A national model-flying association buys kits by yearly tender for its youth clubs. It needs a small racing quadcopter that pilots fly by the picture from an on-board camera. Crashes are routine. Members aged 14 and up repair the craft at the field with hand tools, so a crash must not leave a splintered frame, and mending one damaged corner must not mean unstacking the boards. It flies outdoors, over wet grass, in air up to 40 °C. Bids are compared on price, and on whether common spares fit.

It must accept what the clubs own:
- three-cell 11.1 V batteries with XT60 plugs
- motors with M3 holes on 16 and 19 mm circles
- boards with M3 holes on a 30.5 mm square
- 19 mm cameras with an M2 thread each side
- 5.8 GHz, right-hand circular video receivers

The maker is a general contract manufacturer. It has moulding, casting, machining, printing, sheet work, textile and electronics lines, and the usual catalogue suppliers.

| Target | Value |
|---|---|
| Volume | 2,000 a year |
| Motor-to-motor diagonal | 225 mm |
| Ready to fly, without payload | at most 350 wide, 320 long, 140 mm high |
| Mass without payload | at most 420 g |
| Payload | 280 g: battery 180 g, action camera 100 g |
| Full thrust, full payload | at least 3.5 times the flying weight |
| Load at each motor | 10 N upward, no permanent bend |
| Camera tilt | level to at least 35° up, set by hand |
| Picture | usable at 200 m with 200 mW |
| Loss of radio | all motors stop |
| Price ex works, without payload | aim 140 euros |

---

**What the craft has to lift**

At the mass limit the craft weighs 420 + 280 = 700 g, or 6.9 N. Three and a half times that is 24 N, so each motor must give 6 N. The frame case is 10 N up at each motor. With all four at 10 N and the craft as light as 600 g, the payload presses on its deck with 40 × 0.28/0.6 = 19 N. I design that deck for 20 N.

**Where the propellers can go**

I take 129 mm propellers with three blades. The obvious layout is a square cross, with motors 79.5 mm out each way from the centre of the boards. But the camera needs a nose between two posts, and on a square cross the front blades would cut about 1 mm into it. So I swing the front arms forward by only 34.5° from the cross axis and the rear ones back by 47.5°. The front motors stand 181 mm apart and the rear ones 154 mm. The diagonals stay at 225 mm, and the nose clears the blades by 7 mm. This makes the craft 310 mm wide, which the 350 mm limit allows.

All four arms keep the same length, 91.5 mm from inner bolt to motor. One outline, mirrored, serves every corner.

**Arms that come off**

A frame cut in one piece has fewer screws, but one bad landing scraps it. I use separate arms, held between a lower plate and a small clamp plate. Each has its own bolt, and its root is a fork round a bolt of the board stack. With the arm's bolt out and the stack bolt slackened, the arm slides outward and the boards stay put. The motor and speed controller must still be moved to the new arm.

For material I weigh carbon laminate against 7075-T6 aluminium. Carbon would save an estimated 47 g. It also costs more and breaks into splinters, which the brief rules out. Aluminium bends, and the mass limit can bear it. The arm is 15 × 4 mm. At its bolt hole the stress is 10 × 78.5/(11.8 × 4²/6) = 25 MPa, against a yield near 500, so the section is there for crashes and stiffness. A tapered pocket underneath takes out about 3 g an arm.

The plates are laser-cut from stock sheet: 1.9 mm for the two lower ones, 1.52 mm for the top. They are tumbled so that no edge cuts a wire or strap, then anodised. The arms are laser-cut, then milled. At 2,000 craft a year none of this needs a press tool.

Eight turned 6061 standoffs, 5 mm thick and 35 mm long, carry the top plate. The stack's bolts end 22.2 mm above the lower plate and the video transmitter hangs 5.2 mm below the roof. The 7.6 mm between is for wires.

**Thrust and torque**

I buy 2204 outrunners of 2,300 rpm/V, with the propeller straight on the bell. A gearbox would add mass and something to strip. Torque is 9.55/2300 = 0.00415 N m per amp above the 1 A idle current. That gives 0.046 N m at 12 A steady and 0.062 at 16 A peak. At 19,000 rpm the peak is 124 W at the shaft. Pushing 6.3 N through a 129 mm disc takes about 88 W ideally, so the blades must turn 71% of the shaft power into useful flow. That is demanding, and a thrust stand must confirm it. A hover with the full payload takes a quarter of the thrust and about 0.016 N m, well inside the steady rating. Two 3 × 8 × 4 mm ball bearings carry the shaft.

The propellers are moulded in polycarbonate, in two hands. Their nuts have left- and right-hand threads so that drag tightens both.

**Power and heat**

Four speed controllers on one board would be neat, but one burnt channel would scrap the whole board. I put a 35 A controller on each arm, in the propeller's wash. At 16 A I estimate it at 65 to 90 °C in 45 °C air. The 35 A figure holds only in that wash.

Full throttle draws 4 × 16 = 64 A. The XT60 is rated at 60 A steady. A race averages about 20 A, but the plug's burst rating is still to be had from its supplier; without it, the flight board must hold the draw to 60 A, at a cost in thrust. The 14 AWG leads are tied to the floor and again to a tail standoff, above the blades. The motor leads run flat along the arms. The flight board sits on silicone dampers over the power board.

**Camera and picture**

The camera hangs between the cheeks of a TPU nose, squeezed 0.15 mm on each side. In flight it pulls with about 0.3 N (5 g at 67 m/s²), and I estimate the friction hold at 10 N. It tilts from 0 to 40°, and at both ends its board meets shoulders in the nose. A rigid bracket would need a lock and would pass every knock on. Moulding suits the volume better than printing each one.

A plain whip aerial fades when the craft banks, and the clubs' receivers are circular. I make a four-loop element from two laser-cut brass spiders and four posts, in an ABS cover. Its stem leans back 51°, so it comes nearly upright when the craft flies fast with its nose down. The 140 mm height limit sets how far it may rise.

**Building and mending**

1. Press eight nuts into the lower plate; bolt on the arms and clamp plate from below.
2. Add standoffs and motors, then the controllers, each on a foam cushion under a tie.
3. Stack the lacquered boards, solder them and brush lacquer over the joints; tie down the leads; tape in the capacitor and receiver.
4. Push the nose, with its camera, over the front standoffs.
5. Plug in the transmitter, which hangs from the top plate, and screw the plate down with eight screws.
6. Fit the antenna before any power is applied. Check each motor's direction, then fit the propellers.

A strap round the 35 mm waist of the top plate holds the battery. A second, longer one goes over it and the action camera.

**Check against the brief**

- Diagonal: met, 225 mm.
- Size: met, about 310 × 279 × 121 mm against 350 × 320 × 140.
- Mass: to be tested. The pieces add up to about 354 g and the wires to perhaps 25 g more, so the specification carries an estimate of 380 g.
- Payload: strength met, hold to be tested. On the 67 mm span between standoffs, 20 N gives 20 × 67/4/(35 × 1.52²/6) = 25 MPa, a twentieth of yield. The action camera has no mount of its own. If it only shared the battery's strap, a crash could throw its 100 g at someone, so it has a second strap, bought ready-made and laid over the first because the waist is too short for two side by side. I allow for a camera 60 mm wide and 42 mm high on a 27 mm battery, with 6 mm for the plate and the first strap. The way round is then at most 2 × (60 + 75) = 270 mm, and a 330 mm strap leaves 60 mm to fold back. Its hold, above all against the camera sliding forward, has still to be worked out and tested with the battery in place.
- Thrust: to be tested. 4 × 6.3 N is 3.7 times the weight at the mass limit. Air at 40 °C is about 7% thinner than on a mild day; at the same speed that leaves 3.4 times, a miss, though 3.6 at the estimated 660 g. If the stand shows under 3.5, the propeller must change or the craft lose mass.
- Air up to 40 °C: not shown for heat. The controllers' temperature is an estimate and the motors' has still to be worked out; both must be measured under full payload.
- 10 N at each motor: met. The arm sees 25 MPa at its bolt hole. If the lower plate's narrow middle alone took the lift of both front motors, it would see 20 × 67/(16.2 × 1.9²/6) = 137 MPa, under a third of yield.
- Tilt: met, 0 to 40° where 35° is asked.
- Picture at 200 m: to be tested, as is the element's right-hand polarisation, which the clubs' receivers need.
- Loss of radio: to be tested on every craft; the flight board must close all four throttles.
- Mending a corner: met, the arm comes off and the boards stay stacked.
- Splinters: met for the frame, since it bends.
- Common spares: met. The motor slots (16 to 19 mm), stack holes (30.5 mm), camera screws (M2, for 19 mm cameras) and XT60 plug follow the listed sizes.
- Price: not costed. Aluminium sheet, one arm outline, bought motors and the moulded nose serve it, but parts and labour must be priced against the 140 euros before a bid.

Weak spots, open until the remedy or answer named is in:
- An arm should ring near 140 Hz (30 N/mm under about 39 g), and a loaded hover turns at about 160 Hz. Propeller balance matters, and I want this measured; if it upsets the gyroscope or picture, the arm must be thicker.
- The rear blades pass the tail standoffs with 3 mm to spare. The clubs' instructions must have them turned by hand after a crash, and a bent arm changed.
- Tilted up, the lens rim stands about 1 mm ahead of the nose, so the nose's cheeks must be drawn longer to shield it.
- A four-cell battery has the same plug. The boards bear it, but the motors would burn at full throttle. The flight board is therefore set to refuse to arm above 13.5 V, which is 7% over three full cells at 3 × 4.2 = 12.6 V; four cells read less only when nearly flat. A common spare board may lack this lock-out, so the cap of the battery lead's plug is also marked for three cells only. I release no craft without the lock-out, the mark, the action camera's strap and the coating named below.
- There is no fuse or switch; pulling the plug isolates the craft. The association has still to be asked whether it wants a fuse in the battery lead.
- The boards in the middle have no cover, so water from wet grass can reach them. They are lacquered before stacking, with pads and sockets masked, and each board's joints are brushed over once soldered, as are the motor wires' joints that the controllers' sleeves leave bare. The craft is then tested wet; the lacquer makes later soldering slower.

design.py (build123d, millimetres) builds the pieces and their assembly, and ends with product, the parts list, where each made piece names the folder of its shop programs. Its other words: bodies: what moves as one, the first standing still; joins: how the copies of a body hold; joints: a tree, each at 0 in the pose drawn; holds_by: the pair that keeps a setting, or hand, or load; stops: copies that meet at the end of a range; cables: drawn only; order: each copy with the way it comes from, and how far; show: about six seconds of the product at work; beside: lies by the product; in_place: wound, tied or threaded where it sits; carries: the load of its use; yearly: how many are made in a year; spec: the ratings, loads, sizes and flows of such a product; aside: pushed off its place meanwhile; drives: what moves each axis; tools: tool points with their payload; balances: it walks, flies, swims or balances. Part 1 of 2:

FILE: design.py
"""FPV racing quadcopter, 225 mm. The nose points to -y; the origin lies on the floor under the board stack."""

from math import cos, hypot, radians, sin, tan

from build123d import *


UP = (Align.CENTER, Align.CENTER, Align.MIN)
DOWN = (Align.CENTER, Align.CENTER, Align.MAX)

# Ratings: a three-cell battery, the most that the MT2204 takes, full and under full load; the controller's rating
VOLTS, LOADED_VOLTS, ESC_AMPS = 12.6, 10.5, 35
# A motor: rpm a volt; its current idling, steady and at full throttle, and its speed there, where the propeller gives 6.3 N
MOTOR_KV, IDLE_AMPS, STEADY_AMPS, MOTOR_AMPS, MOTOR_RPM = 2300, 1, 12, 16, 19000
ARM_LOAD = 10  # newtons: full thrust in a gust

# Fasteners
M3, M3_PITCH, M3_CLEAR = 3, 0.5, 3.2
HEAD_D, HEAD_H = 5.7, 1.65  # ISO 7380 M3
PRESS_NUT_HOLE, PRESS_NUT_H = 4.2, 1.5  # press nut M3
FRAME_SCREW_L, ARM_BOLT_L, STACK_BOLT_L, MOTOR_SCREW_L, CAMERA_SCREW_L = 8, 10, 30, 5, 8

# Frame, from the floor up; it stands on the heads of its arm bolts
PLATE_T, ARM_T, TOP_T = 1.9, 4, 1.52  # the plates are stock sheet
STANDOFF_D, STANDOFF_L, STANDOFF_EDGE, STANDOFF_PLAIN = 5, 35, 0.3, 2  # knurled between its plain ends
STANDOFF_THREAD, STANDOFF_DRILL, STANDOFF_MOUTH = 8, 10, 3.4
CLAMP_Z = HEAD_H
ARM_Z = CLAMP_Z + PLATE_T
LOWER_Z = ARM_Z + ARM_T
DECK_Z = LOWER_Z + PLATE_T
TOP_Z = DECK_Z + STANDOFF_L
ROOF_Z = TOP_Z + TOP_T
STACK = 30.5 / 2  # the standard 30.5 square of flight boards
NOSE_Y, BAY_Y, TAIL_Y, TAIL_X = -59.5, 33.5, 63, 10
STANDOFFS = [(s * x, y) for x, y in ((STACK, NOSE_Y), (STACK, -BAY_Y), (STACK, BAY_Y), (TAIL_X, TAIL_Y)) for s in (1, -1)]
EAR = 5  # plate round a standoff's screw
BODY_X = STACK + EAR
NOTCH_X, NOTCH_Y, NOTCH_R = 11.2, -52.5, 10  # clears the camera
WAIST_X, WAIST_Y, WAIST_RAMP = 17.5, 18.3, 2.5  # seats the battery strap
LOBE_L, LOWER_LOBE_W, CLAMP_LOBE_W, CROTCH_R = 18, 13, 14, 12
CENTRE_HOLE_D = 12  # lightens the two lower plates

# Arms: x runs outward from the stack bolt
FRONT_SWEEP, REAR_SWEEP = 34.5, 47.5
ARM_L, ARM_W, ARM_BOLT_X = 91.5, 15, 13
ARM_ROOT, FORK_MOUTH_R = 8, 1  # under the lower plate
PAD_R, PAD_BLEND, PAD_HOLE_D = 15, 20, 7
SLOT_W, PAD_RECESS_R, PAD_FLOOR = 3.4, 13, 2  # the motor's screws lie sunk in the pad's underside
POCKET_ENDS, POCKET_FLOOR = ((27, 2.2), (70, 5.6)), 1  # x and radius: the pocket under the arm widens as the bending falls off
BUMPER_TIP, BUMPER_TIP_R, BUMPER_HOLE, BUMPER_HOLE_D = (119, 1.5), 1.5, (109, 3.3), 5
# Front left, front right, rear right, rear left: stack bolt, heading, sense of rotation from above
CORNERS = [((STACK, -STACK), -FRONT_SWEEP, -1), ((-STACK, -STACK), 180 + FRONT_SWEEP, 1),
           ((-STACK, STACK), 180 - REAR_SWEEP, -1), ((STACK, STACK), REAR_SWEEP, 1)]
BLADE_ANGLES, BELL_ANGLES = (27, 35, 68, 111), (-25, -10, 30, 17)

# Motor MT2204: z runs up from its mounting face
MOTOR_D, MOTOR_SEAT_Z, MOTOR_SEAT_D = 27.9, 16, 11.5
MOTOR_HOLES, MOTOR_CLOCK = (16, 19), 45  # the standard 16 x 19 cross of M3 holes
FOOT_H, BASE_H, BASE_GAP_W, BASE_GAP_H = 3.2, 4, 8, 2.3
TUBE_D, TUBE_H = 10, 11.4
STATOR_D, STATOR_H, STATOR_Z, TEETH, TOOTH_W, YOKE_D, COIL_END = 22, 4, 6, 12, 1.7, 12.6, 1.5
MAGNETS, MAGNET_H, MAGNET_ARC, AIR_GAP = 14, 5, 21, 0.2
RING_Z, RING_H, RING_BORE = 4.4, 7, 26
BELL_RIM_Z, BELL_WINDOWS, BELL_WINDOW_W = 14.4, 5, 6.6
SHAFT_D, BEARING_D, BEARING_W, SHIM_T = 3, 8, 4, 0.2  # 693 bearings
BEARING_Z = (1.2, TUBE_H - BEARING_W)
CLIP_GROOVE, CLIP_T = 2.3, 0.6  # DIN 6799
STUD_D, STUD_PITCH, STUD_L = 5, 0.8, 12  # M5 propeller shaft

# Propeller
HUB_D, HUB_H, HUB_BORE, HUB_LAND, DRAFT = 13.6, 7, 5.1, 2.5, 2
HUB_POCKET_R, HUB_POCKET_W, HUB_POCKET_DEPTH = 4.6, 1.4, 5
BLADES, BLADE_CAMBER = 3, 0.03
TRAILING_EDGE, BLADE_WALL, EDGE_TAPER = 0.3, 0.95, 1.2  # the blade keeps a wall that fills until it tapers to its trailing edge
# Blade stations: radius; leading edge y, z; trailing edge y, z; thickness. The pitch is 90, and less where the hub's height limits it
BLADE_ROWS = [(4, 3.8, 5.3, -2.9, 1.7, 2.4), (12.7, 5.7, 6.1, -5.9, 0.8, 2), (21.4, 6.8, 6.6, -8, 0.2, 1.7), (30.1, 7.2, 6.6, -8.5, 0.2, 1.5),
              (38.8, 6.8, 6.2, -8.1, 0.7, 1.3), (47.5, 5.8, 5.5, -7.1, 1.6, 1.15), (56.2, 4.2, 4.7, -5.3, 2.3, 1.05), (64.9, 2, 3.9, -4.2, 2.5, 1)]
BLADE_FORM = [(0.015, 0.35), (0.06, 0.66), (0.15, 0.9), (0.3, 1), (0.5, 0.97), (0.7, 0.88)]  # share of the chord behind the round nose, fullness
BLADE_TIP = [(59.5, 4.2), (62.5, 1.9), (63.8, -1.2), (64.3, -5.5)]
NUT_AF = 9.9  # for a 10 mm spanner
NUT_D, NUT_H, NUT_SKIRT, NUT_NOSE_R, NUT_FLANK_R = 11.2, 11.5, 3, 2.4, 36
NUT_THREAD, NUT_DRILL, NUT_MOUTH, NUT_CROSS_D, NUT_CROSS_Z = 6.4, 7.7, 5.6, 1.5, 9

# Speed controller: x runs along the arm, from the board's middle
BOARD_T, BOARD_R, SIGNAL_HOLE, WIRE_HOLE, LEAD_HOLE = 1.6, 1, 0.8, 2.2, 4
ESC_L, ESC_W, ESC_X, ESC_PARTS_H = 30, 13.5, 33.5, 1.3
ESC_PAD_X, ESC_POWER_Y, ESC_SIGNAL_Y, ESC_PHASE_Y = 13, 4.4, 0.9, (-4.1, 0, 4.1)
SLEEVE_T, SLEEVE_SHOULDER, SLEEVE_GRIP = 0.25, 0.7, 0.03
SLEEVE_ROWS = [(-15.4, 2.4), (-11.5, 2.2), (-8.5, ESC_PARTS_H), (11, ESC_PARTS_H)]  # x, room over the board: it covers the battery wires' joints
CUSHION, CUSHION_X, CUSHION_SQUEEZE = (25, 12, 1.5), -2, 0.4  # foam between controller and arm
BULK_X, BULK_Y, BULK_PITCH, BULK_WINDOW = -5.6, 0.9, 2.4, (11, 4)  # the row of ceramic capacitors underneath, and the cushion's window for it
ESC_Z = LOWER_Z + CUSHION[2] - CUSHION_SQUEEZE + SLEEVE_T + ESC_PARTS_H
TIE_W, TIE_T, TIE_X, TIE_HEAD = 2.5, 1, 31.5, (4.7, 3, 5)
WIRE_TIE_Z, WIRE_TIE_ROOM = 33, 1.3  # relieves the camera's wires at the right front standoff
LEAD_D, LEAD_TIE_X, LEAD_TIE_Y = 3.2, 6.4, 28  # the 14 AWG battery leads; a tie through the lower plate takes the pull on their plug
TAIL_TIE_Z = 32  # they rise inside the frame, and are tied to the left tail standoff above the blades

# Board stack
BOARD_W, BOARD_CORNER = 37, 3
SPACER_D, LOW_SPACER_L, HIGH_SPACER_L, DAMPER_T = 6, 3, 8, 0.8  # the dampers are squeezed from 1
POWER_Z = DECK_Z + PRESS_NUT_H + LOW_SPACER_L
FLIGHT_Z = POWER_Z + BOARD_T + HIGH_SPACER_L + DAMPER_T
LOCK_NUT_Z = FLIGHT_Z + BOARD_T + DAMPER_T
# Wire pads, by net
POWER_PAD_X, POWER_NEAR_Y, POWER_FAR_Y = 16, 8.4, 2.8
BATTERY_PADS = {"VBAT": (7.9, 15), "GND": (0, 15)}
CAPACITOR_PADS = {"VBAT": (2.5, -16), "GND": (-2.5, -16)}
FEED_PADS = {"+5V": (11.4, -2.2), "GND": (11.4, 0), "VSENSE": (11.4, 2.2)}
HARNESS_PADS = {"+5V": (16.9, -6.4), "GND": (16.9, -4.4), "VSENSE": (16.9, -2.4)}
THROTTLE_PADS = [((16.9, -10.4), (16.9, -8.4)), ((-16.9, -10.4), (-16.9, -8.4)), ((-10.2, 16.9), (-8.2, 16.9)), ((10.2, 16.9), (8.2, 16.9))]  # signal, ground
CAMERA_PADS = {"+5V": (-7, -16.9), "GND": (-5, -16.9), "VIDEO_IN": (-3, -16.9)}
RECEIVER_PADS = {"+5V": (-6, 16.9), "GND": (-4, 16.9), "SBUS": (-2, 16.9)}
TRANSMITTER_PADS = {"+5V": (2, 16.9), "GND": (4, 16.9), "VIDEO_OUT": (6, 16.9)}

# Camera: -y runs along its view, from the pivot
PIVOT_Y, PIVOT_Z, TILT, TILT_MOST = -66, 29, 25, 40
CAMERA_W, CAMERA_BOARD_Y, CAMERA_BOARD_T = 19, 4.5, 1  # the standard 19 mm micro camera
HOLDER_W, HOLDER_FRONT, LUG_D, LUG_THREAD = 13, 1.5, 5, 5
LENS_D, LENS_NECK_D, LENS_HEAD_Y, LENS_FRONT = 11.5, 8, 5, 10.5
CAMERA_SOCKET = (5.3, 6.3, 6.3, 3.8, 3)  # x, z, width, depth, height
CAMERA_PLUG_L = 1.8

# Camera mount
MOUNT_TUBE_D, MOUNT_SLOT_X, MOUNT_SEAT_X, MOUNT_HEAD_D, M2_CLEAR = 8.4, 6.4, 13.3, 4.6, 2.2
MOUNT_BORE, MOUNT_MOUTH, MOUNT_LEAD_IN, MOUNT_DRAFT = 4.9, 5.25, 0.4, 1  # each bore narrows to its middle, which grips the standoff
MOUNT_NIP, CHEEK_GRIP, SEAT_SQUEEZE = 0.2, 0.15, 0.3  # it is squeezed between the plates, by the camera's lugs and under the screws' heads
MOUNT_NOSE = (7.4, -77, 25)  # the tip of a cheek
MOUNT_CHIN = [(-2, -12.5), (-7, -6)]  # y, z from the pivot: the chin rises in front of the board, to just under the level lens
MOUNT_LOWER_SHOULDER, MOUNT_UPPER_SHOULDER, MOUNT_WAIST = (11, 5), 8, (-4, 3)  # along the camera board from its middle; y, z of the room round the lugs
MOUNT_BROW, MOUNT_CROWN_Y, MOUNT_HEEL_Y, MOUNT_EDGE_R = (-73, 37), -63.5, -64, 1.2
MOUNT_TOP_Z, MOUNT_TUBES = TOP_Z + MOUNT_NIP, [(*at, DECK_Z) for at in STANDOFFS[:2]]

# Bays
PAD_L, PAD_W, PAD_T, PAD_CORNER = 16, 10, 1, 1
CAPACITOR_D, CAPACITOR_L, CAPACITOR_Y = 10, 16, -33
BAY_X = -3  # receiver and stowed plug lie beside the battery leads
RECEIVER, RECEIVER_Y = (12, 21.5, 3.5), 42
AERIAL_D, AERIAL_L, AERIAL_TUBE_D, AERIAL_TUBE_BORE = 1, 31, 3, 1.2  # a quarter wave
AERIAL_SWEEP, AERIAL_MOUTH, AERIAL_TIP = 22, -3, EAR + 2.5 + AERIAL_L  # it leans away from the battery leads; along its tube from the tie, all of it lies behind the plate
AERIAL_AT = Pos(BAY_X, TAIL_Y) * Rot(0, 0, AERIAL_SWEEP)
AERIAL_Z = DECK_Z + AERIAL_TUBE_D / 2
PLUG, PLUG_Y, PLUG_PITCH, PLUG_CUP_L, PLUG_CAP_L = (15.6, 16, 8.2), 43, 7.2, 4.5, 8.5  # XT60
TRANSMITTER, TRANSMITTER_Y, SINK_H = (22, 32.8, 1.2), 28, 2.5

# Antenna
SMA_Y, SMA_D, SMA_PITCH, SMA_HOLE, SMA_AF, SMA_THREAD_L = 61, 6.35, 0.706, 6.5, 7.9, 9.5  # SMA, 1/4-36 UNS
SMA_WASHER_D, SMA_WASHER_T, SMA_NUT_T, SMA_ENGAGED, SMA_PLUG_L = 10, 0.5, 1.8, 5, 8
SMA_PLUG_Z = TOP_Z + SMA_THREAD_L - SMA_ENGAGED
COAX_D, COAX_INSULATOR_D, COAX_CORE_D = 3.6, 3, 1  # RG402: shield, insulator, core
STEM_RISE, STEM_R, STEM_LEAN, STEM_RUN = 8.5, 36, 51, 33.5
PETALS, PETAL_R, VALLEY_R, PETAL_H, VALLEY_H, CROWN_R, CROWN_H, COVER_WALL = 4, 16.4, 10.8, 8.4, 5.6, 4.2, 5.4, 1.4
COVER_RIM, HEAD_CLOCK = 3.3, 39
NECK_D, NECK_ROOT_D, NECK_END, NECK_BORE = 5.6, 7.6, 12.5, 3.7
PEG_X, PEG_D, PEG_L, BOSS_D, ROOT_R = 14.2, 1.4, 1.5, 3.6, 0.4
# Four loops, each of two spokes, two arcs and a post in a lobe of the cover: one wavelength at 5.8 GHz, 50 ohms together, right-handed
SPIDER_T, SPIDER_GAP, SPIDER_HUB_D, SPIDER_R, SPOKE_W, SPIDER_ARC = 0.46, 6, 6, 7.6, 1.2, 70
POST_R, POST_D, POST_PAD_D, TENON_D, TENON_L = 10.5, 1.6, 2.7, 1, 0.9
POST_L = SPIDER_GAP + 2 * TENON_L

# Battery strap: y runs toward the buckle, from the bar that the tape wraps
STRAP_AT, STRAP_ANGLE = (160.3, 40.5), 5
STRAP_W, TAPE_T, LOOP_L, LOOP_TAIL, LOOP_WELD, JOG_ANGLE = 20, 1, 110, 3, 14, 40
HOOK_OPEN = 9
WELD_DOTS, WELD_PITCH, WELD_DOT_D, WELD_DOT_DEPTH = (11, 7), 1.7, 0.9, 0.2  # where the tail is welded
HOOK_LAP, HOOK_L = 10, 80  # folded under the loop tape
BUCKLE_W, BUCKLE_L, BUCKLE_T, BUCKLE_SLOT, BUCKLE_BAR, BUCKLE_R = 28.5, 19, 3, (21.5, 9), 4.5, 3.5
BUCKLE_STEP = 0.4  # the outer bar is thinner than the sides
ACTION_STRAP_LEGS = (165, 160)  # the action camera's strap lies folded: 330 long with its fold

ARMS = [Pos(*bolt) * Rot(0, 0, heading) for bolt, heading, _ in CORNERS]
FRONT, REAR = ARMS[0], ARMS[3]  # the left pair
ARM_BOLTS = [tuple((arm * Pos(ARM_BOLT_X, 0)).position)[:2] for arm in ARMS]
STACK_BOLTS = [bolt for bolt, _, _ in CORNERS]
# Each controller's plus and minus pad on the power board, so that the two wires never cross
POWER_PADS = [[(x / STACK * POWER_PAD_X, y / STACK * reach) for reach in (POWER_NEAR_Y, POWER_FAR_Y)[::sense]] for (x, y), _, sense in CORNERS]


def polar(r, angle):
    return r * cos(radians(angle)), r * sin(radians(angle))


def both_sides(half):
    """The corners of one side, then their mirror images."""
    return half + [(-x, *rest) for x, *rest in reversed(half)]


def round_corners(sketch, corners):
    """Rounds the sketch's corner nearest to each (x, y, radius)."""
    for x, y, r in corners:
        fillet(sketch.vertices().sort_by_distance((x, y, 0))[0], r)


def rounded_outline(corners):
    """A plate's outline through (x, y, radius) corners."""
    points, bends = [Vector(x, y) for x, y, _ in corners], []
    for k, (at, (_, _, r)) in enumerate(zip(points, corners)):
        come, go = (at - points[k - 1]).normalized(), (points[(k + 1) % len(points)] - at).normalized()
        reach = r * tan(radians(come.get_angle(go)) / 2)
        bends.append((at - come * reach, at + go * reach, come))
    with BuildSketch(mode=Mode.PRIVATE) as outline:
        with BuildLine():
            for k, (start, end, come) in enumerate(bends):
                Line(bends[k - 1][1], start)
                TangentArc(start, end, tangent=come)
        make_face()
    return outline.sketch


def turned(*profile):
    """A body of revolution about z, through (radius, z) points."""
    with BuildPart(mode=Mode.PRIVATE) as body:
        with BuildSketch(Plane.XZ):
            with BuildLine():
                Polyline(*profile, close=True)
            make_face()
        revolve(axis=Axis.Z)
    return body.part


def make_ring(outside, bore, height, edge=0):
    with BuildPart() as ring:
        Cylinder(outside / 2, height, align=UP)
        if edge:
            chamfer(ring.edges().filter_by(GeomType.CIRCLE), edge)
        Cylinder(bore / 2, height, align=UP, mode=Mode.SUBTRACT)
    return ring.part



NOSE_CORNERS = [(NOTCH_X - 2.6, NOTCH_Y, NOTCH_R), (NOTCH_X, NOSE_Y - EAR, 4), (BODY_X, NOSE_Y - EAR, EAR)]
TAIL_CORNER = (TAIL_X + EAR - 0.7, TAIL_Y + EAR, EAR)


def make_top_plate():
    waist = [(BODY_X, -WAIST_Y - WAIST_RAMP, 2), (WAIST_X, -WAIST_Y, 2), (WAIST_X, WAIST_Y, 2), (BODY_X, WAIST_Y + WAIST_RAMP, 2)]
    with BuildPart() as plate:
        with BuildSketch():
            add(rounded_outline(both_sides([*NOSE_CORNERS, *waist, (BODY_X, BAY_Y + 1, EAR), TAIL_CORNER])))
            with Locations(*STANDOFFS):
                Circle(M3_CLEAR / 2, mode=Mode.SUBTRACT)
            with Locations((0, SMA_Y)):
                Circle(SMA_HOLE / 2, mode=Mode.SUBTRACT)
        extrude(amount=TOP_T)
    return plate.part


def lobe(arm, width, *radii):
    """The outer corners of the lobe over an arm's root, one for each radius."""
    return [(*tuple((arm * Pos(LOBE_L, side * width / 2)).position)[:2], r) for side, r in zip((-1, 1), radii)]


def lobe_flank(arm, offset_y, x):
    """Where the line that runs beside an arm's middle crosses x."""
    start, way = (arm * Pos(0, offset_y)).position, arm.x_axis.direction
    return x, start.Y + (x - start.X) * way.Y / way.X


def lobe_crotch(width):
    """Where the front and the rear lobe meet at the side."""
    gap = lobe_flank(FRONT, width / 2, 0)[1] - lobe_flank(REAR, -width / 2, 0)[1]
    return lobe_flank(FRONT, width / 2, gap / (tan(radians(FRONT_SWEEP)) + tan(radians(REAR_SWEEP))))


def make_lower_plate():
    w = LOWER_LOBE_W
    lobes = [(BODY_X, -BAY_Y, 7), *lobe(FRONT, w, EAR, EAR), (*lobe_crotch(w), CROTCH_R), *lobe(REAR, w, EAR), (BODY_X, BAY_Y + 1.5, 8)]
    with BuildPart() as plate:
        with BuildSketch():
            add(rounded_outline(both_sides([*NOSE_CORNERS, *lobes, TAIL_CORNER])))
            with Locations(*STANDOFFS):
                Circle(M3_CLEAR / 2, mode=Mode.SUBTRACT)
            with Locations(*STACK_BOLTS, *ARM_BOLTS):
                Circle(PRESS_NUT_HOLE / 2, mode=Mode.SUBTRACT)
            for at, bundle in ((Pos(LEAD_TIE_X, LEAD_TIE_Y), 2 * LEAD_D), (AERIAL_AT, AERIAL_TUBE_D)):
                with Locations(at), GridLocations(bundle + 2 * TIE_T, 0, 2, 1):
                    Circle(M3_CLEAR / 2, mode=Mode.SUBTRACT)  # for the ties of the leads and the aerial
            Circle(CENTRE_HOLE_D / 2, mode=Mode.SUBTRACT)
        extrude(amount=PLATE_T)
    return plate.part


def make_clamp_plate():
    w = CLAMP_LOBE_W
    side = [*lobe(FRONT, w, EAR, EAR), (*lobe_crotch(w), CROTCH_R), *lobe(REAR, w, EAR, EAR)]
    corners = [(*lobe_flank(FRONT, -w / 2, 0), CROTCH_R), *side, (*lobe_flank(REAR, w / 2, 0), CROTCH_R), *both_sides(side)[len(side):]]
    with BuildPart() as plate:
        with BuildSketch():
            add(rounded_outline(corners))  # a cross under the four arm roots
            with Locations(*STACK_BOLTS, *ARM_BOLTS):
                Circle(M3_CLEAR / 2, mode=Mode.SUBTRACT)
            Circle(CENTRE_HOLE_D / 2, mode=Mode.SUBTRACT)
        extrude(amount=PLATE_T)
    return plate.part


def pocket_outline(inset=0):
    """The pocket under an arm: two round ends, and the straight flanks that touch both."""
    (x0, r0), (x1, r1) = POCKET_ENDS
    lean = (r1 - r0) / (x1 - x0)
    ends = [[(x - lean * (r - inset), side * (r - inset) * (1 - lean ** 2) ** 0.5) for side in (1, -1)] for x, r in POCKET_ENDS]
    with BuildSketch(mode=Mode.PRIVATE) as outline:
        with BuildLine():
            for (left, right), tip in zip(ends, (x0 - r0 + inset, x1 + r1 - inset)):
                ThreePointArc(left, (tip, 0), right)
            for start, end in zip(*ends):
                Line(start, end)
        make_face()
    return outline.sketch


def make_arm():
    def on_pad(angle):
        return Vector(ARM_L, 0) + Vector(*polar(PAD_R, angle))

    with BuildPart() as arm:
        with BuildSketch() as outline:
            with Locations(((ARM_L - ARM_ROOT) / 2, 0)):
                Rectangle(ARM_L + ARM_ROOT, ARM_W)
            with Locations((ARM_L, 0)):
                Circle(PAD_R)
            with BuildLine():  # the bumper hooks to one side
                TangentArc(on_pad(88), BUMPER_TIP, tangent=polar(1, -2))
                TangentArc(on_pad(-42), BUMPER_TIP, tangent=polar(1, 48))
                Line(on_pad(88), on_pad(-42))
            make_face()
            round_corners(outline, [(x, side * ARM_W / 2, r) for x, r in ((-ARM_ROOT, 3), (ARM_L - PAD_R, PAD_BLEND)) for side in (1, -1)] + [(*BUMPER_TIP, BUMPER_TIP_R)])
            # The root is a fork: with its own bolt out, a broken arm slides off the slackened stack bolt
            SlotCenterPoint((-ARM_ROOT, 0), (0, 0), M3_CLEAR, mode=Mode.SUBTRACT)
            round_corners(outline, [(-ARM_ROOT, side * M3_CLEAR / 2, FORK_MOUTH_R) for side in (1, -1)])
            with Locations((ARM_BOLT_X, 0)):
                Circle(M3_CLEAR / 2, mode=Mode.SUBTRACT)
            with Locations(BUMPER_HOLE):
                Circle(BUMPER_HOLE_D / 2, mode=Mode.SUBTRACT)
            with Locations((ARM_L, 0)):
                Circle(PAD_HOLE_D / 2, mode=Mode.SUBTRACT)  # clears the motor's clip
                with PolarLocations(sum(MOTOR_HOLES) / 4, 4, MOTOR_CLOCK):
                    SlotCenterToCenter((MOTOR_HOLES[1] - MOTOR_HOLES[0]) / 2, SLOT_W, mode=Mode.SUBTRACT)
        extrude(amount=ARM_T)
        with Locations((ARM_L, 0)):
            Cylinder(PAD_RECESS_R, ARM_T - PAD_FLOOR, align=UP, mode=Mode.SUBTRACT)
        with BuildSketch():
            add(pocket_outline())
        extrude(amount=ARM_T - POCKET_FLOOR, mode=Mode.SUBTRACT)
    return arm.part


def make_mirrored_arm():
    with BuildPart() as arm:
        add(make_arm())
        mirror(about=Plane.XZ, mode=Mode.REPLACE)
    return arm.part


def make_standoff():
    with BuildPart() as standoff:
        Cylinder(STANDOFF_D / 2, STANDOFF_L, align=UP)
        chamfer(standoff.edges().filter_by(GeomType.CIRCLE), STANDOFF_EDGE)
        with Locations(Plane.XY.offset(STANDOFF_L), Plane.YX):
            Cylinder(M3 / 2, STANDOFF_THREAD, align=DOWN, mode=Mode.SUBTRACT)
            Cylinder((M3 - M3_PITCH) / 2, STANDOFF_DRILL, align=DOWN, mode=Mode.SUBTRACT)
            Cone(0, STANDOFF_MOUTH / 2, STANDOFF_MOUTH / 2, align=DOWN, mode=Mode.SUBTRACT)
    return standoff.part


# ---- Motor, bought whole

MOTOR_SCREWS = [polar(MOTOR_HOLES[k % 2] / 2, MOTOR_CLOCK + 90 * k) for k in range(4)]


def make_motor_base():
    r = MOTOR_D / 2
    with BuildPart() as base:
        add(turned((BEARING_D / 2, 0), (r - 0.8, 0), (r, 0.8), (r, BASE_H), (r - 1.5, BASE_H), (r - 2, FOOT_H), (TUBE_D / 2 + 0.5, FOOT_H),
                   (TUBE_D / 2 + 0.5, STATOR_Z), (TUBE_D / 2, STATOR_Z), (TUBE_D / 2, TUBE_H), (BEARING_D / 2, TUBE_H), (BEARING_D / 2, BEARING_Z[1]),
                   (BEARING_D / 2 - 0.6, BEARING_Z[1]), (BEARING_D / 2 - 0.6, BEARING_Z[0] + BEARING_W), (BEARING_D / 2, BEARING_Z[0] + BEARING_W)))
        with BuildSketch():
            with PolarLocations(9, 4):
                RectangleRounded(5, BASE_GAP_W - 1, 2)  # vents
        extrude(amount=BASE_H, mode=Mode.SUBTRACT)
        with PolarLocations(r - 1, 4):
            Box(7, BASE_GAP_W, BASE_GAP_H, align=UP, mode=Mode.SUBTRACT)  # openings between the feet; the leads leave through one
        with Locations(*MOTOR_SCREWS):
            Cylinder(M3 / 2, BASE_H, align=UP, mode=Mode.SUBTRACT)
    return base.part


def make_stator_core():
    with BuildPart() as core:
        with BuildSketch():
            Circle(STATOR_D / 2)
            Circle(STATOR_D / 2 - 0.7, mode=Mode.SUBTRACT)
            with PolarLocations(STATOR_D / 2, TEETH, 180 / TEETH):
                Rectangle(3, 1.4, mode=Mode.SUBTRACT)  # slot mouths
            with PolarLocations((STATOR_D + YOKE_D) / 4 - 0.4, TEETH):
                Rectangle((STATOR_D - YOKE_D) / 2, TOOTH_W)
            Circle(YOKE_D / 2)
            Circle(TUBE_D / 2, mode=Mode.SUBTRACT)
        extrude(amount=STATOR_H)
    return core.part


def make_winding():
    inner, outer = YOKE_D / 2 + 0.1, STATOR_D / 2 - 1.1
    with BuildPart() as coil:
        for r in (inner, outer):
            with BuildSketch(Plane.YZ.offset(r)):
                with Locations((0, STATOR_H / 2)):
                    RectangleRounded(2 * r * tan(radians(180 / TEETH)) - 0.3, STATOR_H + 2 * COIL_END, 1.4)
        loft()
        Box(STATOR_D, TOOTH_W, STATOR_H, align=UP, mode=Mode.SUBTRACT)
    with BuildPart() as winding:
        with PolarLocations(0, TEETH):
            add(coil.part)
        with Locations((0, 0, -1.1)):
            add(make_ring(YOKE_D + 1.4, YOKE_D - 0.8, 0.8))  # the wires from coil to coil
    return winding.part


def make_magnet():
    inner = STATOR_D / 2 + AIR_GAP
    with BuildPart() as magnet:
        with BuildSketch(Plane.XZ):
            with Locations((inner, 0)):
                Rectangle(RING_BORE / 2 - inner, MAGNET_H, align=Align.MIN)
        revolve(axis=Axis.Z, revolution_arc=MAGNET_ARC)
    return magnet.part


def make_bell():
    r, lip, nose = MOTOR_D / 2, RING_Z + RING_H, TUBE_H + SHIM_T
    spigot, stud = STATOR_Z + (STATOR_H + MAGNET_H) / 2, MOTOR_SEAT_Z + STUD_L
    with BuildPart() as bell:
        add(turned((0, MOTOR_SEAT_Z + 2), (SHAFT_D / 2, MOTOR_SEAT_Z + 2), (SHAFT_D / 2, nose), (2.2, nose), (3.2, lip + 1), (r - 2.2, lip + 1), (r - 2.2, spigot),
                   (RING_BORE / 2, spigot), (RING_BORE / 2, lip), (r, lip), (r, BELL_RIM_Z - 0.3), (r - 0.3, BELL_RIM_Z), (r - 2.5, BELL_RIM_Z),
                   (MOTOR_SEAT_D / 2 + 0.5, BELL_RIM_Z - 0.7), (MOTOR_SEAT_D / 2, BELL_RIM_Z - 0.2), (MOTOR_SEAT_D / 2, MOTOR_SEAT_Z),
                   (STUD_D / 2, MOTOR_SEAT_Z), (STUD_D / 2, stud - 0.5), (STUD_D / 2 - 0.5, stud), (0, stud)))
        with BuildSketch(Plane.XY.offset(lip + 0.6)):
            with PolarLocations(MOTOR_SEAT_D / 2 + 6.6, BELL_WINDOWS):
                RectangleRounded(12, BELL_WINDOW_W, 2.5)  # windows that notch the rim
        extrude(amount=MOTOR_SEAT_Z - lip, mode=Mode.SUBTRACT)
    return bell.part


def make_motor_shaft():
    r, groove = SHAFT_D / 2, BEARING_Z[0] - SHIM_T
    with BuildPart() as shaft:
        add(turned((0, -0.6), (r - 0.2, -0.6), (r, -0.4), (r, groove - CLIP_T), (CLIP_GROOVE / 2, groove - CLIP_T), (CLIP_GROOVE / 2, groove), (r, groove),
                   (r, MOTOR_SEAT_Z + 2), (0, MOTOR_SEAT_Z + 2)))
    return shaft.part


def make_motor_clip():
    with BuildPart() as clip:
        with BuildSketch():
            Circle(3)
            Circle(CLIP_GROOVE / 2, mode=Mode.SUBTRACT)
            Polygon((0.5, 0.95), (0.5, -0.95), (3.2, -1.6), (3.2, 1.6), align=None, mode=Mode.SUBTRACT)
        extrude(amount=CLIP_T)
    return clip.part


# ---- Propellers and their nuts

def camber_line(row, share):
    """The middle of the blade at a share of its chord: y, z."""
    _, lead_y, lead_z, trail_y, trail_z, _ = row
    arch = 4 * BLADE_CAMBER * hypot(lead_y - trail_y, lead_z - trail_z) * share * (1 - share)
    return lead_y + (trail_y - lead_y) * share, lead_z + (trail_z - lead_z) * share + arch


def make_propeller_ccw():
    with BuildPart() as blade:
        for row in BLADE_ROWS:
            radius, lead_y, lead_z, trail_y, trail_z, thick = row
            chord = hypot(lead_y - trail_y, lead_z - trail_z)
            walls = [(share, max(full * thick, BLADE_WALL * (share > 0.3))) for share, full in BLADE_FORM] + [(1 - EDGE_TAPER / chord, BLADE_WALL), (1, TRAILING_EDGE)]
            form = [(*camber_line(row, share), wall / 2 * chord / (lead_y - trail_y)) for share, wall in walls]
            back, face = ([(y, z + side * half) for y, z, half in form] for side in (1, -1))
            with BuildSketch(Plane.YZ.offset(radius)):
                with BuildLine():
                    Spline(*reversed(back), (lead_y, lead_z), *face)
                    Line(face[-1], back[-1])
                make_face()
        loft()
        with BuildSketch():
            with BuildLine():
                Spline(*BLADE_TIP)
                Polyline(BLADE_TIP[-1], (70, BLADE_TIP[-1][1]), (70, BLADE_TIP[0][1]), BLADE_TIP[0])
            make_face()
        extrude(amount=HUB_H, mode=Mode.SUBTRACT)
    lean = HUB_H / 2 * tan(radians(DRAFT))
    with BuildPart() as propeller:
        add(turned((0, 0), (HUB_D / 2 - lean, 0), (HUB_D / 2, HUB_H / 2), (HUB_D / 2 - lean, HUB_H - 0.3), (HUB_D / 2 - lean - 0.3, HUB_H), (0, HUB_H)))
        with PolarLocations(0, BLADES):
            add(blade.part)
        bore = HUB_BORE / 2  # a lead-in, then the drilled land that centres it on the M5 shaft
        add(turned((0, 0), (bore + lean, 0), (bore, HUB_H - HUB_LAND), (bore, HUB_H), (0, HUB_H)), mode=Mode.SUBTRACT)
        with BuildSketch():
            for k in range(BLADES):
                SlotArc(CenterArc((0, 0), HUB_POCKET_R, 30 + k * 360 / BLADES, 60, mode=Mode.PRIVATE), HUB_POCKET_W)
        extrude(amount=HUB_POCKET_DEPTH, taper=DRAFT / 2, mode=Mode.SUBTRACT)
    return propeller.part


def make_propeller_cw():
    with BuildPart() as propeller:
        add(make_propeller_ccw())
        mirror(about=Plane.XZ, mode=Mode.REPLACE)
    return propeller.part


NUT_BROW = (NUT_NOSE_R * cos(radians(32)), NUT_H - NUT_NOSE_R * (1 - sin(radians(32))))  # where the flank meets the nose


def make_propeller_nut():
    with BuildPart() as nut:
        with BuildSketch(Plane.XZ):
            with BuildLine():
                Polyline((0, NUT_H), (0, 0), (NUT_D / 2, 0), (NUT_D / 2, NUT_SKIRT))
                RadiusArc((NUT_D / 2, NUT_SKIRT), NUT_BROW, -NUT_FLANK_R)
                RadiusArc(NUT_BROW, (0, NUT_H), -NUT_NOSE_R)
            make_face()
        revolve(axis=Axis.Z)
        with BuildSketch():
            RegularPolygon(NUT_AF / 2, 6, major_radius=False)
        extrude(amount=NUT_H, mode=Mode.INTERSECT)
        Cylinder(STUD_D / 2, NUT_THREAD, align=UP, mode=Mode.SUBTRACT)
        Cylinder((STUD_D - STUD_PITCH) / 2, NUT_DRILL, align=UP, mode=Mode.SUBTRACT)
        Cone(NUT_MOUTH / 2, 0, NUT_MOUTH / 2, align=UP, mode=Mode.SUBTRACT)
        with Locations((0, 0, NUT_CROSS_Z)):
            Cylinder(NUT_CROSS_D / 2, NUT_D, rotation=(90, 0, 0), mode=Mode.SUBTRACT)  # for a tommy bar
    return nut.part


# ---- Boards

def make_speed_controller():
    with BuildPart() as board:
        with BuildSketch():
            RectangleRounded(ESC_L, ESC_W, BOARD_R)
            with Locations((-ESC_PAD_X, ESC_POWER_Y), (-ESC_PAD_X, -ESC_POWER_Y), *[(ESC_PAD_X, y) for y in ESC_PHASE_Y]):
                Circle(WIRE_HOLE / 2, mode=Mode.SUBTRACT)
        extrude(amount=BOARD_T)
    return board.part


def make_stack_board(*wire_holes):
    """wire_holes: each a diameter and its places."""
    with BuildPart() as board:
        with BuildSketch():
            RectangleRounded(BOARD_W, BOARD_W, BOARD_CORNER)
            for diameter, places in ((M3_CLEAR, STACK_BOLTS), *wire_holes):
                with Locations(*places):
                    Circle(diameter / 2, mode=Mode.SUBTRACT)
        extrude(amount=BOARD_T)
    return board.part


def make_power_board():
    return make_stack_board((LEAD_HOLE, BATTERY_PADS.values()), (WIRE_HOLE, sum(POWER_PADS, [*CAPACITOR_PADS.values()])), (SIGNAL_HOLE, FEED_PADS.values()))


def make_flight_board():
    rows = [pads.values() for pads in (HARNESS_PADS, CAMERA_PADS, RECEIVER_PADS, TRANSMITTER_PADS)] + THROTTLE_PADS
    return make_stack_board((SIGNAL_HOLE, [pad for row in rows for pad in row]))


def sleeve_section(room, grow):
    """Across the controller, from its board's underside: the sleeve bridges from the board's edges to its parts."""
    y, shoulder = ESC_W / 2 + grow, ESC_W / 2 - SLEEVE_SHOULDER + 0.6 * grow
    return both_sides([(shoulder, -ESC_PARTS_H - grow), (y, -0.3 * grow), (y, BOARD_T + 0.3 * grow), (shoulder, BOARD_T + room + grow)])


def make_sleeve():
    with BuildPart() as sleeve:
        for grow, mode in ((SLEEVE_T, Mode.ADD), (-SLEEVE_GRIP, Mode.SUBTRACT)):
            for x, room in SLEEVE_ROWS:
                with BuildSketch(Plane.YZ.offset(x)):
                    Polygon(*sleeve_section(room, grow), align=None)
            loft(ruled=True, mode=mode)
    return sleeve.part


def make_controller_cushion():
    long, wide, thick = CUSHION
    with BuildPart() as cushion:
        with BuildSketch():
            with Locations((CUSHION_X, 0)):
                RectangleRounded(long, wide, PAD_CORNER)
            with Locations((BULK_X, BULK_Y)):
                RectangleRounded(*BULK_WINDOW, PAD_CORNER, mode=Mode.SUBTRACT)
        extrude(amount=thick)
    return cushion.part


def make_cable_tie():
    """Drawn round the arm and the sleeve, from the arm's upper face."""
    top = ESC_Z - LOWER_Z + BOARD_T + ESC_PARTS_H + SLEEVE_T
    wide, thick, long = TIE_HEAD
    with BuildPart() as tie:
        with BuildSketch(Plane.YZ) as loop:
            Polygon(*both_sides([(ARM_W / 2, -ARM_T), (ARM_W / 2, 0), (ESC_W / 2 + SLEEVE_T, top - ESC_PARTS_H), (ESC_W / 2 - 0.5, top)]), align=None)
            bundle = loop.face()
            offset(amount=TIE_T)
            add(bundle, mode=Mode.SUBTRACT)
        extrude(amount=TIE_W / 2, both=True)
        with BuildSketch(Plane.XY.offset(-ARM_T - TIE_T / 2)):
            with Locations((0, ARM_W / 2 - 1)):
                RectangleRounded(wide, long, 1)
                Rectangle(TIE_W, TIE_T, mode=Mode.SUBTRACT)
        extrude(amount=-thick)
    return tie.part


def make_standoff_tie(bundle, head_at):
    """Drawn round a standoff and the wires beside it; head_at is the middle of its head's foot."""
    wide, thick, long = TIE_HEAD
    with BuildPart() as tie:
        with BuildSketch():
            add(bundle)
            offset(amount=TIE_T)
            add(bundle, mode=Mode.SUBTRACT)
        extrude(amount=TIE_W / 2, both=True)
        with BuildSketch(Plane.XZ.offset(-head_at[1])):
            with Locations((head_at[0], 0)):
                RectangleRounded(long, wide, 1)
                Rectangle(TIE_T, TIE_W, mode=Mode.SUBTRACT)
        extrude(amount=-thick if head_at[1] > 0 else thick)
    return tie.part


def make_wire_tie():
    """The camera's wires lie on the standoff's +x side."""
    with BuildSketch() as bundle:
        with Locations((WIRE_TIE_ROOM / 2, 0)):
            SlotCenterToCenter(WIRE_TIE_ROOM, STANDOFF_D)
    return make_standoff_tie(bundle.sketch, (WIRE_TIE_ROOM / 2, (STANDOFF_D + TIE_T) / 2))


RISER_X = -(((STANDOFF_D + LEAD_D) ** 2 - LEAD_D ** 2) ** 0.5) / 2  # from the standoff to the two battery leads that touch it and each other


def make_tail_tie():
    with BuildSketch() as bundle:
        Circle(STANDOFF_D / 2)
        with Locations((RISER_X, 0)):
            SlotCenterToCenter(LEAD_D, LEAD_D, rotation=90)
        with BuildLine():
            Polyline((0, STANDOFF_D / 2), (RISER_X, LEAD_D), (RISER_X, -LEAD_D), (0, -STANDOFF_D / 2), close=True)
        make_face()
    return make_standoff_tie(bundle.sketch, (RISER_X / 4, -(STANDOFF_D / 2 + TIE_T)))


def make_plate_tie(width, height):
    """Drawn through the lower plate and over a bundle that lies on it, from the plate's underside."""
    wide, thick, long = TIE_HEAD
    with BuildPart() as tie:
        with BuildSketch(Plane.XZ) as loop:
            Rectangle(width, PLATE_T + height, align=(Align.CENTER, Align.MIN))
            fillet(loop.vertices().group_by(Axis.Y)[-1], height / 2 - 0.1)
            bundle = loop.face()
            offset(amount=TIE_T)
            add(bundle, mode=Mode.SUBTRACT)
        extrude(amount=TIE_W / 2, both=True)
        with BuildSketch(Plane.XY.offset(-TIE_T / 2)):
            RectangleRounded(long, wide, 1)
            Rectangle(TIE_T, TIE_W, mode=Mode.SUBTRACT)
        extrude(amount=-thick)
    return tie.part


def make_lead_tie():
    return make_plate_tie(2 * LEAD_D, LEAD_D)


def make_aerial_tie():
    return make_plate_tie(AERIAL_TUBE_D, AERIAL_TUBE_D)


# ---- Camera and its mount

def make_camera_holder():
    with BuildPart() as holder:
        with BuildSketch(Plane.XZ.offset(HOLDER_FRONT)):
            RectangleRounded(HOLDER_W, HOLDER_W, 2)
        extrude(amount=-HOLDER_FRONT - CAMERA_BOARD_Y)
        fillet(holder.faces().sort_by(Axis.Y)[0].edges(), 0.8)
        Cylinder(LUG_D / 2, CAMERA_W, rotation=(0, 90, 0))
        with Locations(Plane.YZ.offset(CAMERA_W / 2), Plane.ZY.offset(CAMERA_W / 2)):
            Cylinder(1, LUG_THREAD, align=DOWN, mode=Mode.SUBTRACT)  # M2
        r = LENS_D / 2
        add(turned((0, HOLDER_FRONT - 0.1), (LENS_NECK_D / 2, HOLDER_FRONT - 0.1), (LENS_NECK_D / 2, LENS_HEAD_Y - 1), (r, LENS_HEAD_Y), (r, LENS_FRONT - 0.5), (r - 0.5, LENS_FRONT),
                   (r - 1.3, LENS_FRONT), (r - 1.7, LENS_FRONT - 1.2), (0, LENS_FRONT - 1.2)), rotation=(90, 0, 0))
    return holder.part


def make_camera_glass():
    r, seat = LENS_D / 2 - 1.8, LENS_FRONT - 1.2
    with BuildPart() as glass:
        with BuildSketch():
            with BuildLine():
                Polyline((0, -LENS_FRONT), (0, -seat), (r, -seat), (r, -seat - 0.3))
                TangentArc((0, -LENS_FRONT), (r, -seat - 0.3), tangent=(1, 0))
            make_face()
        revolve(axis=Axis.Y)
    return glass.part


def make_camera_board():
    with BuildPart() as board:
        with BuildSketch(Plane.XZ.offset(-CAMERA_BOARD_Y)):
            RectangleRounded(CAMERA_W - 0.4, CAMERA_W, 1)
        extrude(amount=-CAMERA_BOARD_T)
        with Locations((-2, CAMERA_BOARD_Y + CAMERA_BOARD_T + 0.5, -1.5)):
            Box(8, 1, 8)  # the image processor
        with Locations(*[(x, CAMERA_BOARD_Y - 0.25, CAMERA_W / 2 - 1.4) for x in (-1, 1, 4.5, 6, 7.5)]):
            Box(0.6, 0.5, 1.4)
    return board.part


def make_camera_socket():
    x, z, wide, deep, high = CAMERA_SOCKET
    back = CAMERA_BOARD_Y + CAMERA_BOARD_T
    with BuildPart() as socket:
        with Locations((x, back + deep / 2, z)):
            Box(wide, deep, high)
        with Locations((x, back + deep + CAMERA_PLUG_L / 2, z)):
            Box(wide - 1, CAMERA_PLUG_L, high - 0.8)  # the keyed plug of its lead
            with Locations((0, 0, high / 2 - 0.4)):
                Box(1, CAMERA_PLUG_L, 0.8)
    return socket.part


def mount_body():
    """The nose before its slot and holes are cut, drawn in place."""
    tip_x, tip_y, tip_z = MOUNT_NOSE
    flank_x, flank_y = polar(MOUNT_TUBE_D / 2 - 0.3, -35)
    with BuildPart(mode=Mode.PRIVATE) as side:
        with BuildSketch(Plane.YZ) as profile:
            with BuildLine():
                Polyline((MOUNT_CROWN_Y, MOUNT_TOP_Z), (NOSE_Y, MOUNT_TOP_Z), (NOSE_Y, DECK_Z), (MOUNT_HEEL_Y, DECK_Z), (tip_y, tip_z))
                ThreePointArc((tip_y, tip_z), MOUNT_BROW, (MOUNT_CROWN_Y, MOUNT_TOP_Z))
            make_face()
            round_corners(profile, [(tip_y, tip_z, 4)])
        extrude(amount=BODY_X, both=True)
    with BuildPart(mode=Mode.PRIVATE) as body:
        with BuildSketch(Plane.XY.offset(DECK_Z)):
            Polygon(*both_sides([(tip_x, tip_y), (STACK + flank_x, NOSE_Y + flank_y), (STACK, NOSE_Y)]), align=None)
        extrude(amount=MOUNT_TOP_Z - DECK_Z)
        add(side.part, mode=Mode.INTERSECT)
        fillet([edge for edge in body.edges() if edge.geom_type == GeomType.ELLIPSE], MOUNT_EDGE_R)
        with Locations(*MOUNT_TUBES):
            Cylinder(MOUNT_TUBE_D / 2, MOUNT_TOP_Z - DECK_Z, align=UP)
    return body.part


def mount_bores():
    long, mouth = MOUNT_TOP_Z - DECK_Z, MOUNT_MOUTH / 2
    with BuildPart(mode=Mode.PRIVATE) as bores:
        with Locations(*MOUNT_TUBES):
            add(turned((0, 0), (mouth + MOUNT_LEAD_IN, 0), (mouth, MOUNT_LEAD_IN), (MOUNT_BORE / 2, long / 2), (mouth, long), (0, long)))
    return bores.part


def mount_screw_hole():
    """The hole for the camera's screw on the +x side, with the recess for its head."""
    long = 2 * BODY_X
    with BuildPart(mode=Mode.PRIVATE) as hole:
        with Locations(Plane((0, PIVOT_Y, PIVOT_Z), z_dir=(1, 0, 0))):
            Cylinder(M2_CLEAR / 2, MOUNT_SEAT_X, align=UP)
            with Locations((0, 0, MOUNT_SEAT_X)):
                Cone(MOUNT_HEAD_D / 2, MOUNT_HEAD_D / 2 + long * tan(radians(MOUNT_DRAFT)), long, align=UP)
    return hole.part


def mount_room():
    """The slot that the camera swings in."""
    front, rear, lean = MOUNT_NOSE[1] - 1, NOSE_Y + EAR, tan(radians(MOUNT_DRAFT))

    def slot(y):
        return MOUNT_SLOT_X + lean * (y - front), y

    def cheek(y):
        return CAMERA_W / 2 - CHEEK_GRIP + lean * (y - PIVOT_Y), y

    # The cheeks close in above and below the lugs. Level, the board's upper corners meet the upper shoulders; tilted right up, its lower corners meet the lower ones
    lower = [tuple(Vector(CAMERA_BOARD_Y, -down).rotate(Axis.Z, -TILT_MOST))[:2] for down in MOUNT_LOWER_SHOULDER]
    (waist_y, waist_z), upper = MOUNT_WAIST, [(CAMERA_BOARD_Y, z) for z in (MOUNT_UPPER_SHOULDER, MOUNT_TOP_Z - PIVOT_Z)]
    chin = [(PIVOT_Y + y, PIVOT_Z + z) for y, z in MOUNT_CHIN]
    with BuildPart(mode=Mode.PRIVATE) as room:
        for y, z in [(lower[0][0], DECK_Z - PIVOT_Z), *lower, (waist_y, -waist_z), (waist_y, waist_z), *upper]:
            with BuildSketch(Plane.XY.offset(PIVOT_Z + z)):
                Polygon(*both_sides([slot(front), slot(PIVOT_Y + y - 1.5), cheek(PIVOT_Y + y), cheek(rear)]), align=None)
        loft(ruled=True)
        with BuildSketch(Plane.YZ):
            Polygon((MOUNT_HEEL_Y + 2.5, DECK_Z), *chin, (front - 1, chin[-1][1] + lean * (chin[-1][0] - front)), (front - 1, DECK_Z), align=None)
        extrude(amount=BODY_X, both=True, mode=Mode.SUBTRACT)
    return room.part


def make_camera_mount():
    """Soft TPU, drawn in place: it is the camera's bumper, and its give holds the tilt."""
    with BuildPart() as mount:
        add(mount_body())
        add([mount_room(), mount_bores()], mode=Mode.SUBTRACT)
        with Locations(Location(), Pos(0, 2 * PIVOT_Y) * Rot(0, 0, 180)):
            add(mount_screw_hole(), mode=Mode.SUBTRACT)
    return mount.part


# ---- Units in the bays

def make_foam_pad():
    with BuildPart() as pad:
        with BuildSketch():
            RectangleRounded(PAD_W, PAD_L, PAD_CORNER)
        extrude(amount=PAD_T)
    return pad.part


def make_capacitor():
    r = CAPACITOR_D / 2
    with BuildPart() as can:
        add(turned((0, 0), (r - 0.5, 0), (r, 0.5), (r, 1.5), (r - 0.4, 2.1), (r, 2.7), (r, CAPACITOR_L - 0.5), (r - 0.5, CAPACITOR_L), (0, CAPACITOR_L)))
    return can.part

def make_receiver():
    wide, long, high = RECEIVER
    with BuildPart() as receiver:  # in its shrink sleeve
        with BuildSketch(Plane.XZ):
            RectangleRounded(wide, high, 0.8, align=(Align.CENTER, Align.MIN))
        extrude(amount=long / 2, both=True)
        with BuildLine():  # its thin coax steps down into the tube, and is bared for the last quarter wave
            mouth, tip = ((Pos(-BAY_X, -RECEIVER_Y, AERIAL_Z - DECK_Z - PAD_T) * AERIAL_AT * Pos(0, y)).position for y in (AERIAL_MOUTH, AERIAL_TIP))
            Spline((0, long / 2, high / 2), mouth, tangents=((0, 1, 0), (tip - mouth).normalized()))
            Line(mouth, tip)
        with BuildSketch(Plane.XZ.offset(-long / 2)):
            with Locations((0, high / 2)):
                Circle(AERIAL_D / 2)
        sweep()
    return receiver.part


def make_aerial_tube():
    return make_ring(AERIAL_TUBE_D, AERIAL_TUBE_BORE, AERIAL_TIP + 1 - AERIAL_MOUTH, 0.3)


def make_battery_plug():
    """XT60, its mouth toward -y: plus is the pin at the square end, +x, and minus the pin at the chamfered end."""
    wide, long, high = PLUG
    keyed = [(wide / 2, -high / 2), (wide / 2, high / 2), (2.5 - wide / 2, high / 2), (-wide / 2, high / 2 - 2.5), (-wide / 2, 2.5 - high / 2), (2.5 - wide / 2, -high / 2)]
    with BuildPart() as plug:
        with BuildSketch(Plane.XZ):
            Polygon(*keyed, align=None)
        extrude(amount=long / 2, both=True)
        with BuildSketch(Plane.XZ):
            Polygon(*keyed, align=None)
            offset(amount=-0.8)
        extrude(amount=long / 2, mode=Mode.SUBTRACT)
        with Locations((PLUG_PITCH / 2, 0), (-PLUG_PITCH / 2, 0)):
            Cylinder(1.75, long, rotation=(90, 0, 0), mode=Mode.SUBTRACT)
    return plug.part


def make_plug_cap():
    """Clips on behind the plug, over both solder cups and the ends of the leads' insulation."""
    wide, long, high = PLUG
    with BuildPart() as cap:
        for y, inset in ((long / 2, 0), (long / 2 + PLUG_CAP_L, 0.8)):
            with BuildSketch(Plane.XZ.offset(-y)):
                RectangleRounded(wide - 2 * inset, high - 2 * inset, 2.5)
        loft()
        with Locations((PLUG_PITCH / 2, long / 2), (-PLUG_PITCH / 2, long / 2)):
            add(turned((0, 0), (2.3, 0), (2.3, PLUG_CUP_L + 1), (LEAD_D / 2 + 0.1, PLUG_CUP_L + 2), (LEAD_D / 2 + 0.1, PLUG_CAP_L), (0, PLUG_CAP_L)),
                rotation=(-90, 0, 0), mode=Mode.SUBTRACT)
    return cap.part


def make_plug_pin():
    long = PLUG[1] / 2
    with BuildPart() as pin:
        add(turned((0, 1.5 - long), (1.2, 1.5 - long), (1.75, 2.2 - long), (1.75, long), (2.2, long), (2.2, long + PLUG_CUP_L), (1.7, long + PLUG_CUP_L), (1.7, long + 2), (0, long + 2)),
            rotation=(-90, 0, 0))
    return pin.part


def make_transmitter_board():
    """Hangs by its upper face."""
    wide, long, thick = TRANSMITTER
    with BuildPart() as board:
        with BuildSketch():
            RectangleRounded(wide, long, 1.5)
        extrude(amount=-thick)
        with Locations((0, 1.5 - long / 2, -thick)):
            Box(8, 3, 3, align=DOWN)  # socket for supply and video
        with Locations((0, long / 2 - 1.5, -thick)):
            Box(3, 3, 2.5, align=DOWN)  # socket for the pigtail
        with Locations((7, long / 2 - 2, -thick)):
            Box(4, 3, 1.5, align=DOWN)  # channel button
    return board.part


def make_transmitter_sink():
    wide, long, thick = TRANSMITTER
    with BuildPart() as sink:
        with Locations((0, 0, -thick)):
            Box(wide - 2, long - 8, SINK_H, align=DOWN)
        with Locations((0, 0, -thick - SINK_H)):
            with GridLocations(3, 0, 6, 1):
                Box(1.6, long, 1.5, align=UP, mode=Mode.SUBTRACT)
    return sink.part


# ---- Antenna

def make_hexagon(across, height, bore):
    with BuildPart() as nut:
        add(turned((bore / 2, 0), (across / 2, 0), (0.58 * across, 0.35), (0.58 * across, height - 0.35), (across / 2, height), (bore / 2, height)))
        with BuildSketch():
            RegularPolygon(across / 2, 6, major_radius=False)
        extrude(amount=height, mode=Mode.INTERSECT)
    return nut.part


def make_sma_jack():
    """From the face that bears under the top plate."""
    with BuildPart() as jack:
        with Locations((0, 0, -2)):
            add(make_hexagon(SMA_AF, 2, 2))
            Box(5.5, 5.5, 5, align=DOWN)  # the elbow
        with Locations((0, -4, -5.1)):
            Cylinder(1.5, 4, rotation=(90, 0, 0))
        Cylinder(SMA_D / 2, SMA_THREAD_L, align=UP)
    return jack.part


def make_sma_plug():
    with BuildPart() as plug:
        add(make_hexagon(SMA_AF, SMA_PLUG_L, COAX_D))
        Cylinder(SMA_D / 2, SMA_ENGAGED, align=UP, mode=Mode.SUBTRACT)
    return plug.part


def along_stem(angle, run=0):
    """A place on the antenna's stem, from the plug's lower face: z runs along the stem."""
    return Pos(0, STEM_R, STEM_RISE) * Rot(-angle, 0, 0) * Pos(0, -STEM_R, run)


HEAD = along_stem(STEM_LEAN, STEM_RUN)  # the middle of the cover's seam


def make_antenna_lead():
    lower_spider = STEM_RUN - SPIDER_GAP / 2 - SPIDER_T
    bend = Axis((0, STEM_R, STEM_RISE), (-1, 0, 0))
    with BuildPart() as lead:
        with Locations((0, 0, SMA_ENGAGED)):
            Cylinder(COAX_D / 2, STEM_RISE - SMA_ENGAGED, align=UP)
        for diameter, start, arc in ((COAX_D, 0, STEM_LEAN), (6.2, 0, 11), (5, 11, 11), (5.8, 13, 2), (5.4, 18, 2)):  # the coax and its ribbed boot
            with BuildSketch(Plane(along_stem(start))):
                Circle(diameter / 2)
            revolve(axis=bend, revolution_arc=arc)
        with Locations((0, 0, SMA_PLUG_L)):
            Cylinder(3.1, STEM_RISE - SMA_PLUG_L, align=UP)
        with Locations(along_stem(STEM_LEAN)):  # stripped in steps for the two spiders
            Cylinder(COAX_D / 2, lower_spider, align=UP)
            Cylinder(COAX_INSULATOR_D / 2, STEM_RUN + SPIDER_GAP / 2, align=UP)
            Cylinder(COAX_CORE_D / 2, STEM_RUN + POST_L / 2 - 0.1, align=UP)
    return lead.part


def cover_body(wall=0):
    """Half of the four-lobed cover above its seam, or with a wall the room inside it."""
    def profile(r, h, handle):
        """Poles (radius, handle, z) from the seam over the rim and down to the crown."""
        r, h, crown, rim = r - wall, h - wall, CROWN_H - wall, COVER_RIM - 0.7 * wall
        third = (r - rim - CROWN_R) / 3
        poles = [(r, 0), (r - 0.12, 0.72 * h), (r - rim / 4, h), (r - rim, h), (r - rim - third, h), (CROWN_R + third, crown), (CROWN_R, crown)]
        return [(radius, handle * radius, z) for radius, z in poles]

    petal, valley = profile(PETAL_R, PETAL_H, 0.3 - 0.025 * wall), profile(VALLEY_R, VALLEY_H, 0.27 + 0.06 * wall)
    patches = []
    for k in range(PETALS):
        for hand in (1, -1):
            at_petal, at_valley = k * 360 / PETALS, (k + hand / 2) * 360 / PETALS
            rows = [[Vector(r, lead * hand * handle, z).rotate(Axis.Z, angle) for r, handle, z in poles]
                    for poles, lead, angle in ((petal, 0, at_petal), (petal, 1, at_petal), (valley, -1, at_valley), (valley, 0, at_valley))]
            patches += [Face.make_bezier_surface([row[span] for row in rows]) for span in (slice(0, 4), slice(3, 7))]
    edges = [edge for patch in patches for edge in patch.edges()]
    seam = [edge for edge in edges if edge.center().Z < 0.01]
    crown = [edge for edge in edges if hypot(edge.center().X, edge.center().Y) < CROWN_R + 0.3]
    return Solid(Shell([*patches, Face(Wire(seam)), Face(Wire(crown))])).fix()


PEGS = [(PEG_X, 0), (-PEG_X, 0)]


def cover_room():
    """Inside a half of the cover, less the two bosses that stand in the tips of opposite lobes."""
    with BuildPart(mode=Mode.PRIVATE) as room:
        add(cover_body(COVER_WALL))
        with Locations(*PEGS):
            Cone(BOSS_D / 2, BOSS_D / 2 + 0.1, PETAL_H, align=UP, mode=Mode.SUBTRACT)
    return room.part


def make_antenna_cap():
    with BuildPart() as cap:
        add(cover_body())
        add(cover_room(), mode=Mode.SUBTRACT)
        with Locations(*PEGS):
            Cone(PEG_D / 2 + 0.06, PEG_D / 2 - 0.04, PETAL_H - 3, align=UP, mode=Mode.SUBTRACT)
    return cap.part


def make_antenna_cup():
    """Like the cap, and turned over in use."""
    with BuildPart() as cup:
        add(cover_body())
        add(cover_room(), mode=Mode.SUBTRACT)
        with Locations(*PEGS):
            Cylinder(PEG_D / 2, PEG_L, align=DOWN)
        with Locations((0, 0, CROWN_H - 0.5)):
            Cone(NECK_ROOT_D / 2, NECK_D / 2, NECK_END - CROWN_H + 0.5, align=UP)
        fillet(cup.edges().filter_by(GeomType.CIRCLE).filter_by_position(Axis.Z, CROWN_H - 0.1, CROWN_H + 0.1), ROOT_R)
        Cone(NECK_BORE / 2 + 0.12, NECK_BORE / 2, NECK_END, align=UP, mode=Mode.SUBTRACT)
    return cup.part


POSTS = [polar(POST_R, 90 * k) for k in range(4)]


def make_spider(bore, hand):
    """Four spokes, each of which runs on round an arc and out to its post."""
    with BuildPart() as spider:
        with BuildSketch():
            Circle(SPIDER_HUB_D / 2)
            with PolarLocations(SPIDER_R / 2, 4, hand * SPIDER_ARC):
                Rectangle(SPIDER_R, SPOKE_W)
            for k in range(4):
                SlotArc(CenterArc((0, 0), SPIDER_R, 90 * k + min(0, hand * SPIDER_ARC), SPIDER_ARC, mode=Mode.PRIVATE), SPOKE_W)
            with PolarLocations((SPIDER_R + POST_R) / 2, 4):
                Rectangle(POST_R - SPIDER_R, SPOKE_W)
            with Locations(*POSTS):
                Circle(POST_PAD_D / 2)
                Circle(TENON_D / 2 + 0.05, mode=Mode.SUBTRACT)
            Circle(bore / 2 + 0.05, mode=Mode.SUBTRACT)
        extrude(amount=SPIDER_T)
    return spider.part


def make_lower_spider():
    """Sits on the cut end of the shield."""
    return make_spider(COAX_INSULATOR_D, -1)


def make_upper_spider():
    """Sits on the cut end of the insulator, round the core."""
    return make_spider(COAX_CORE_D, 1)


def make_antenna_post():
    """Its shoulders set the gap between the spiders, and its tenons clock them."""
    with BuildPart() as post:
        Cylinder(POST_D / 2, SPIDER_GAP)
        Cylinder(TENON_D / 2, POST_L)
    return post.part
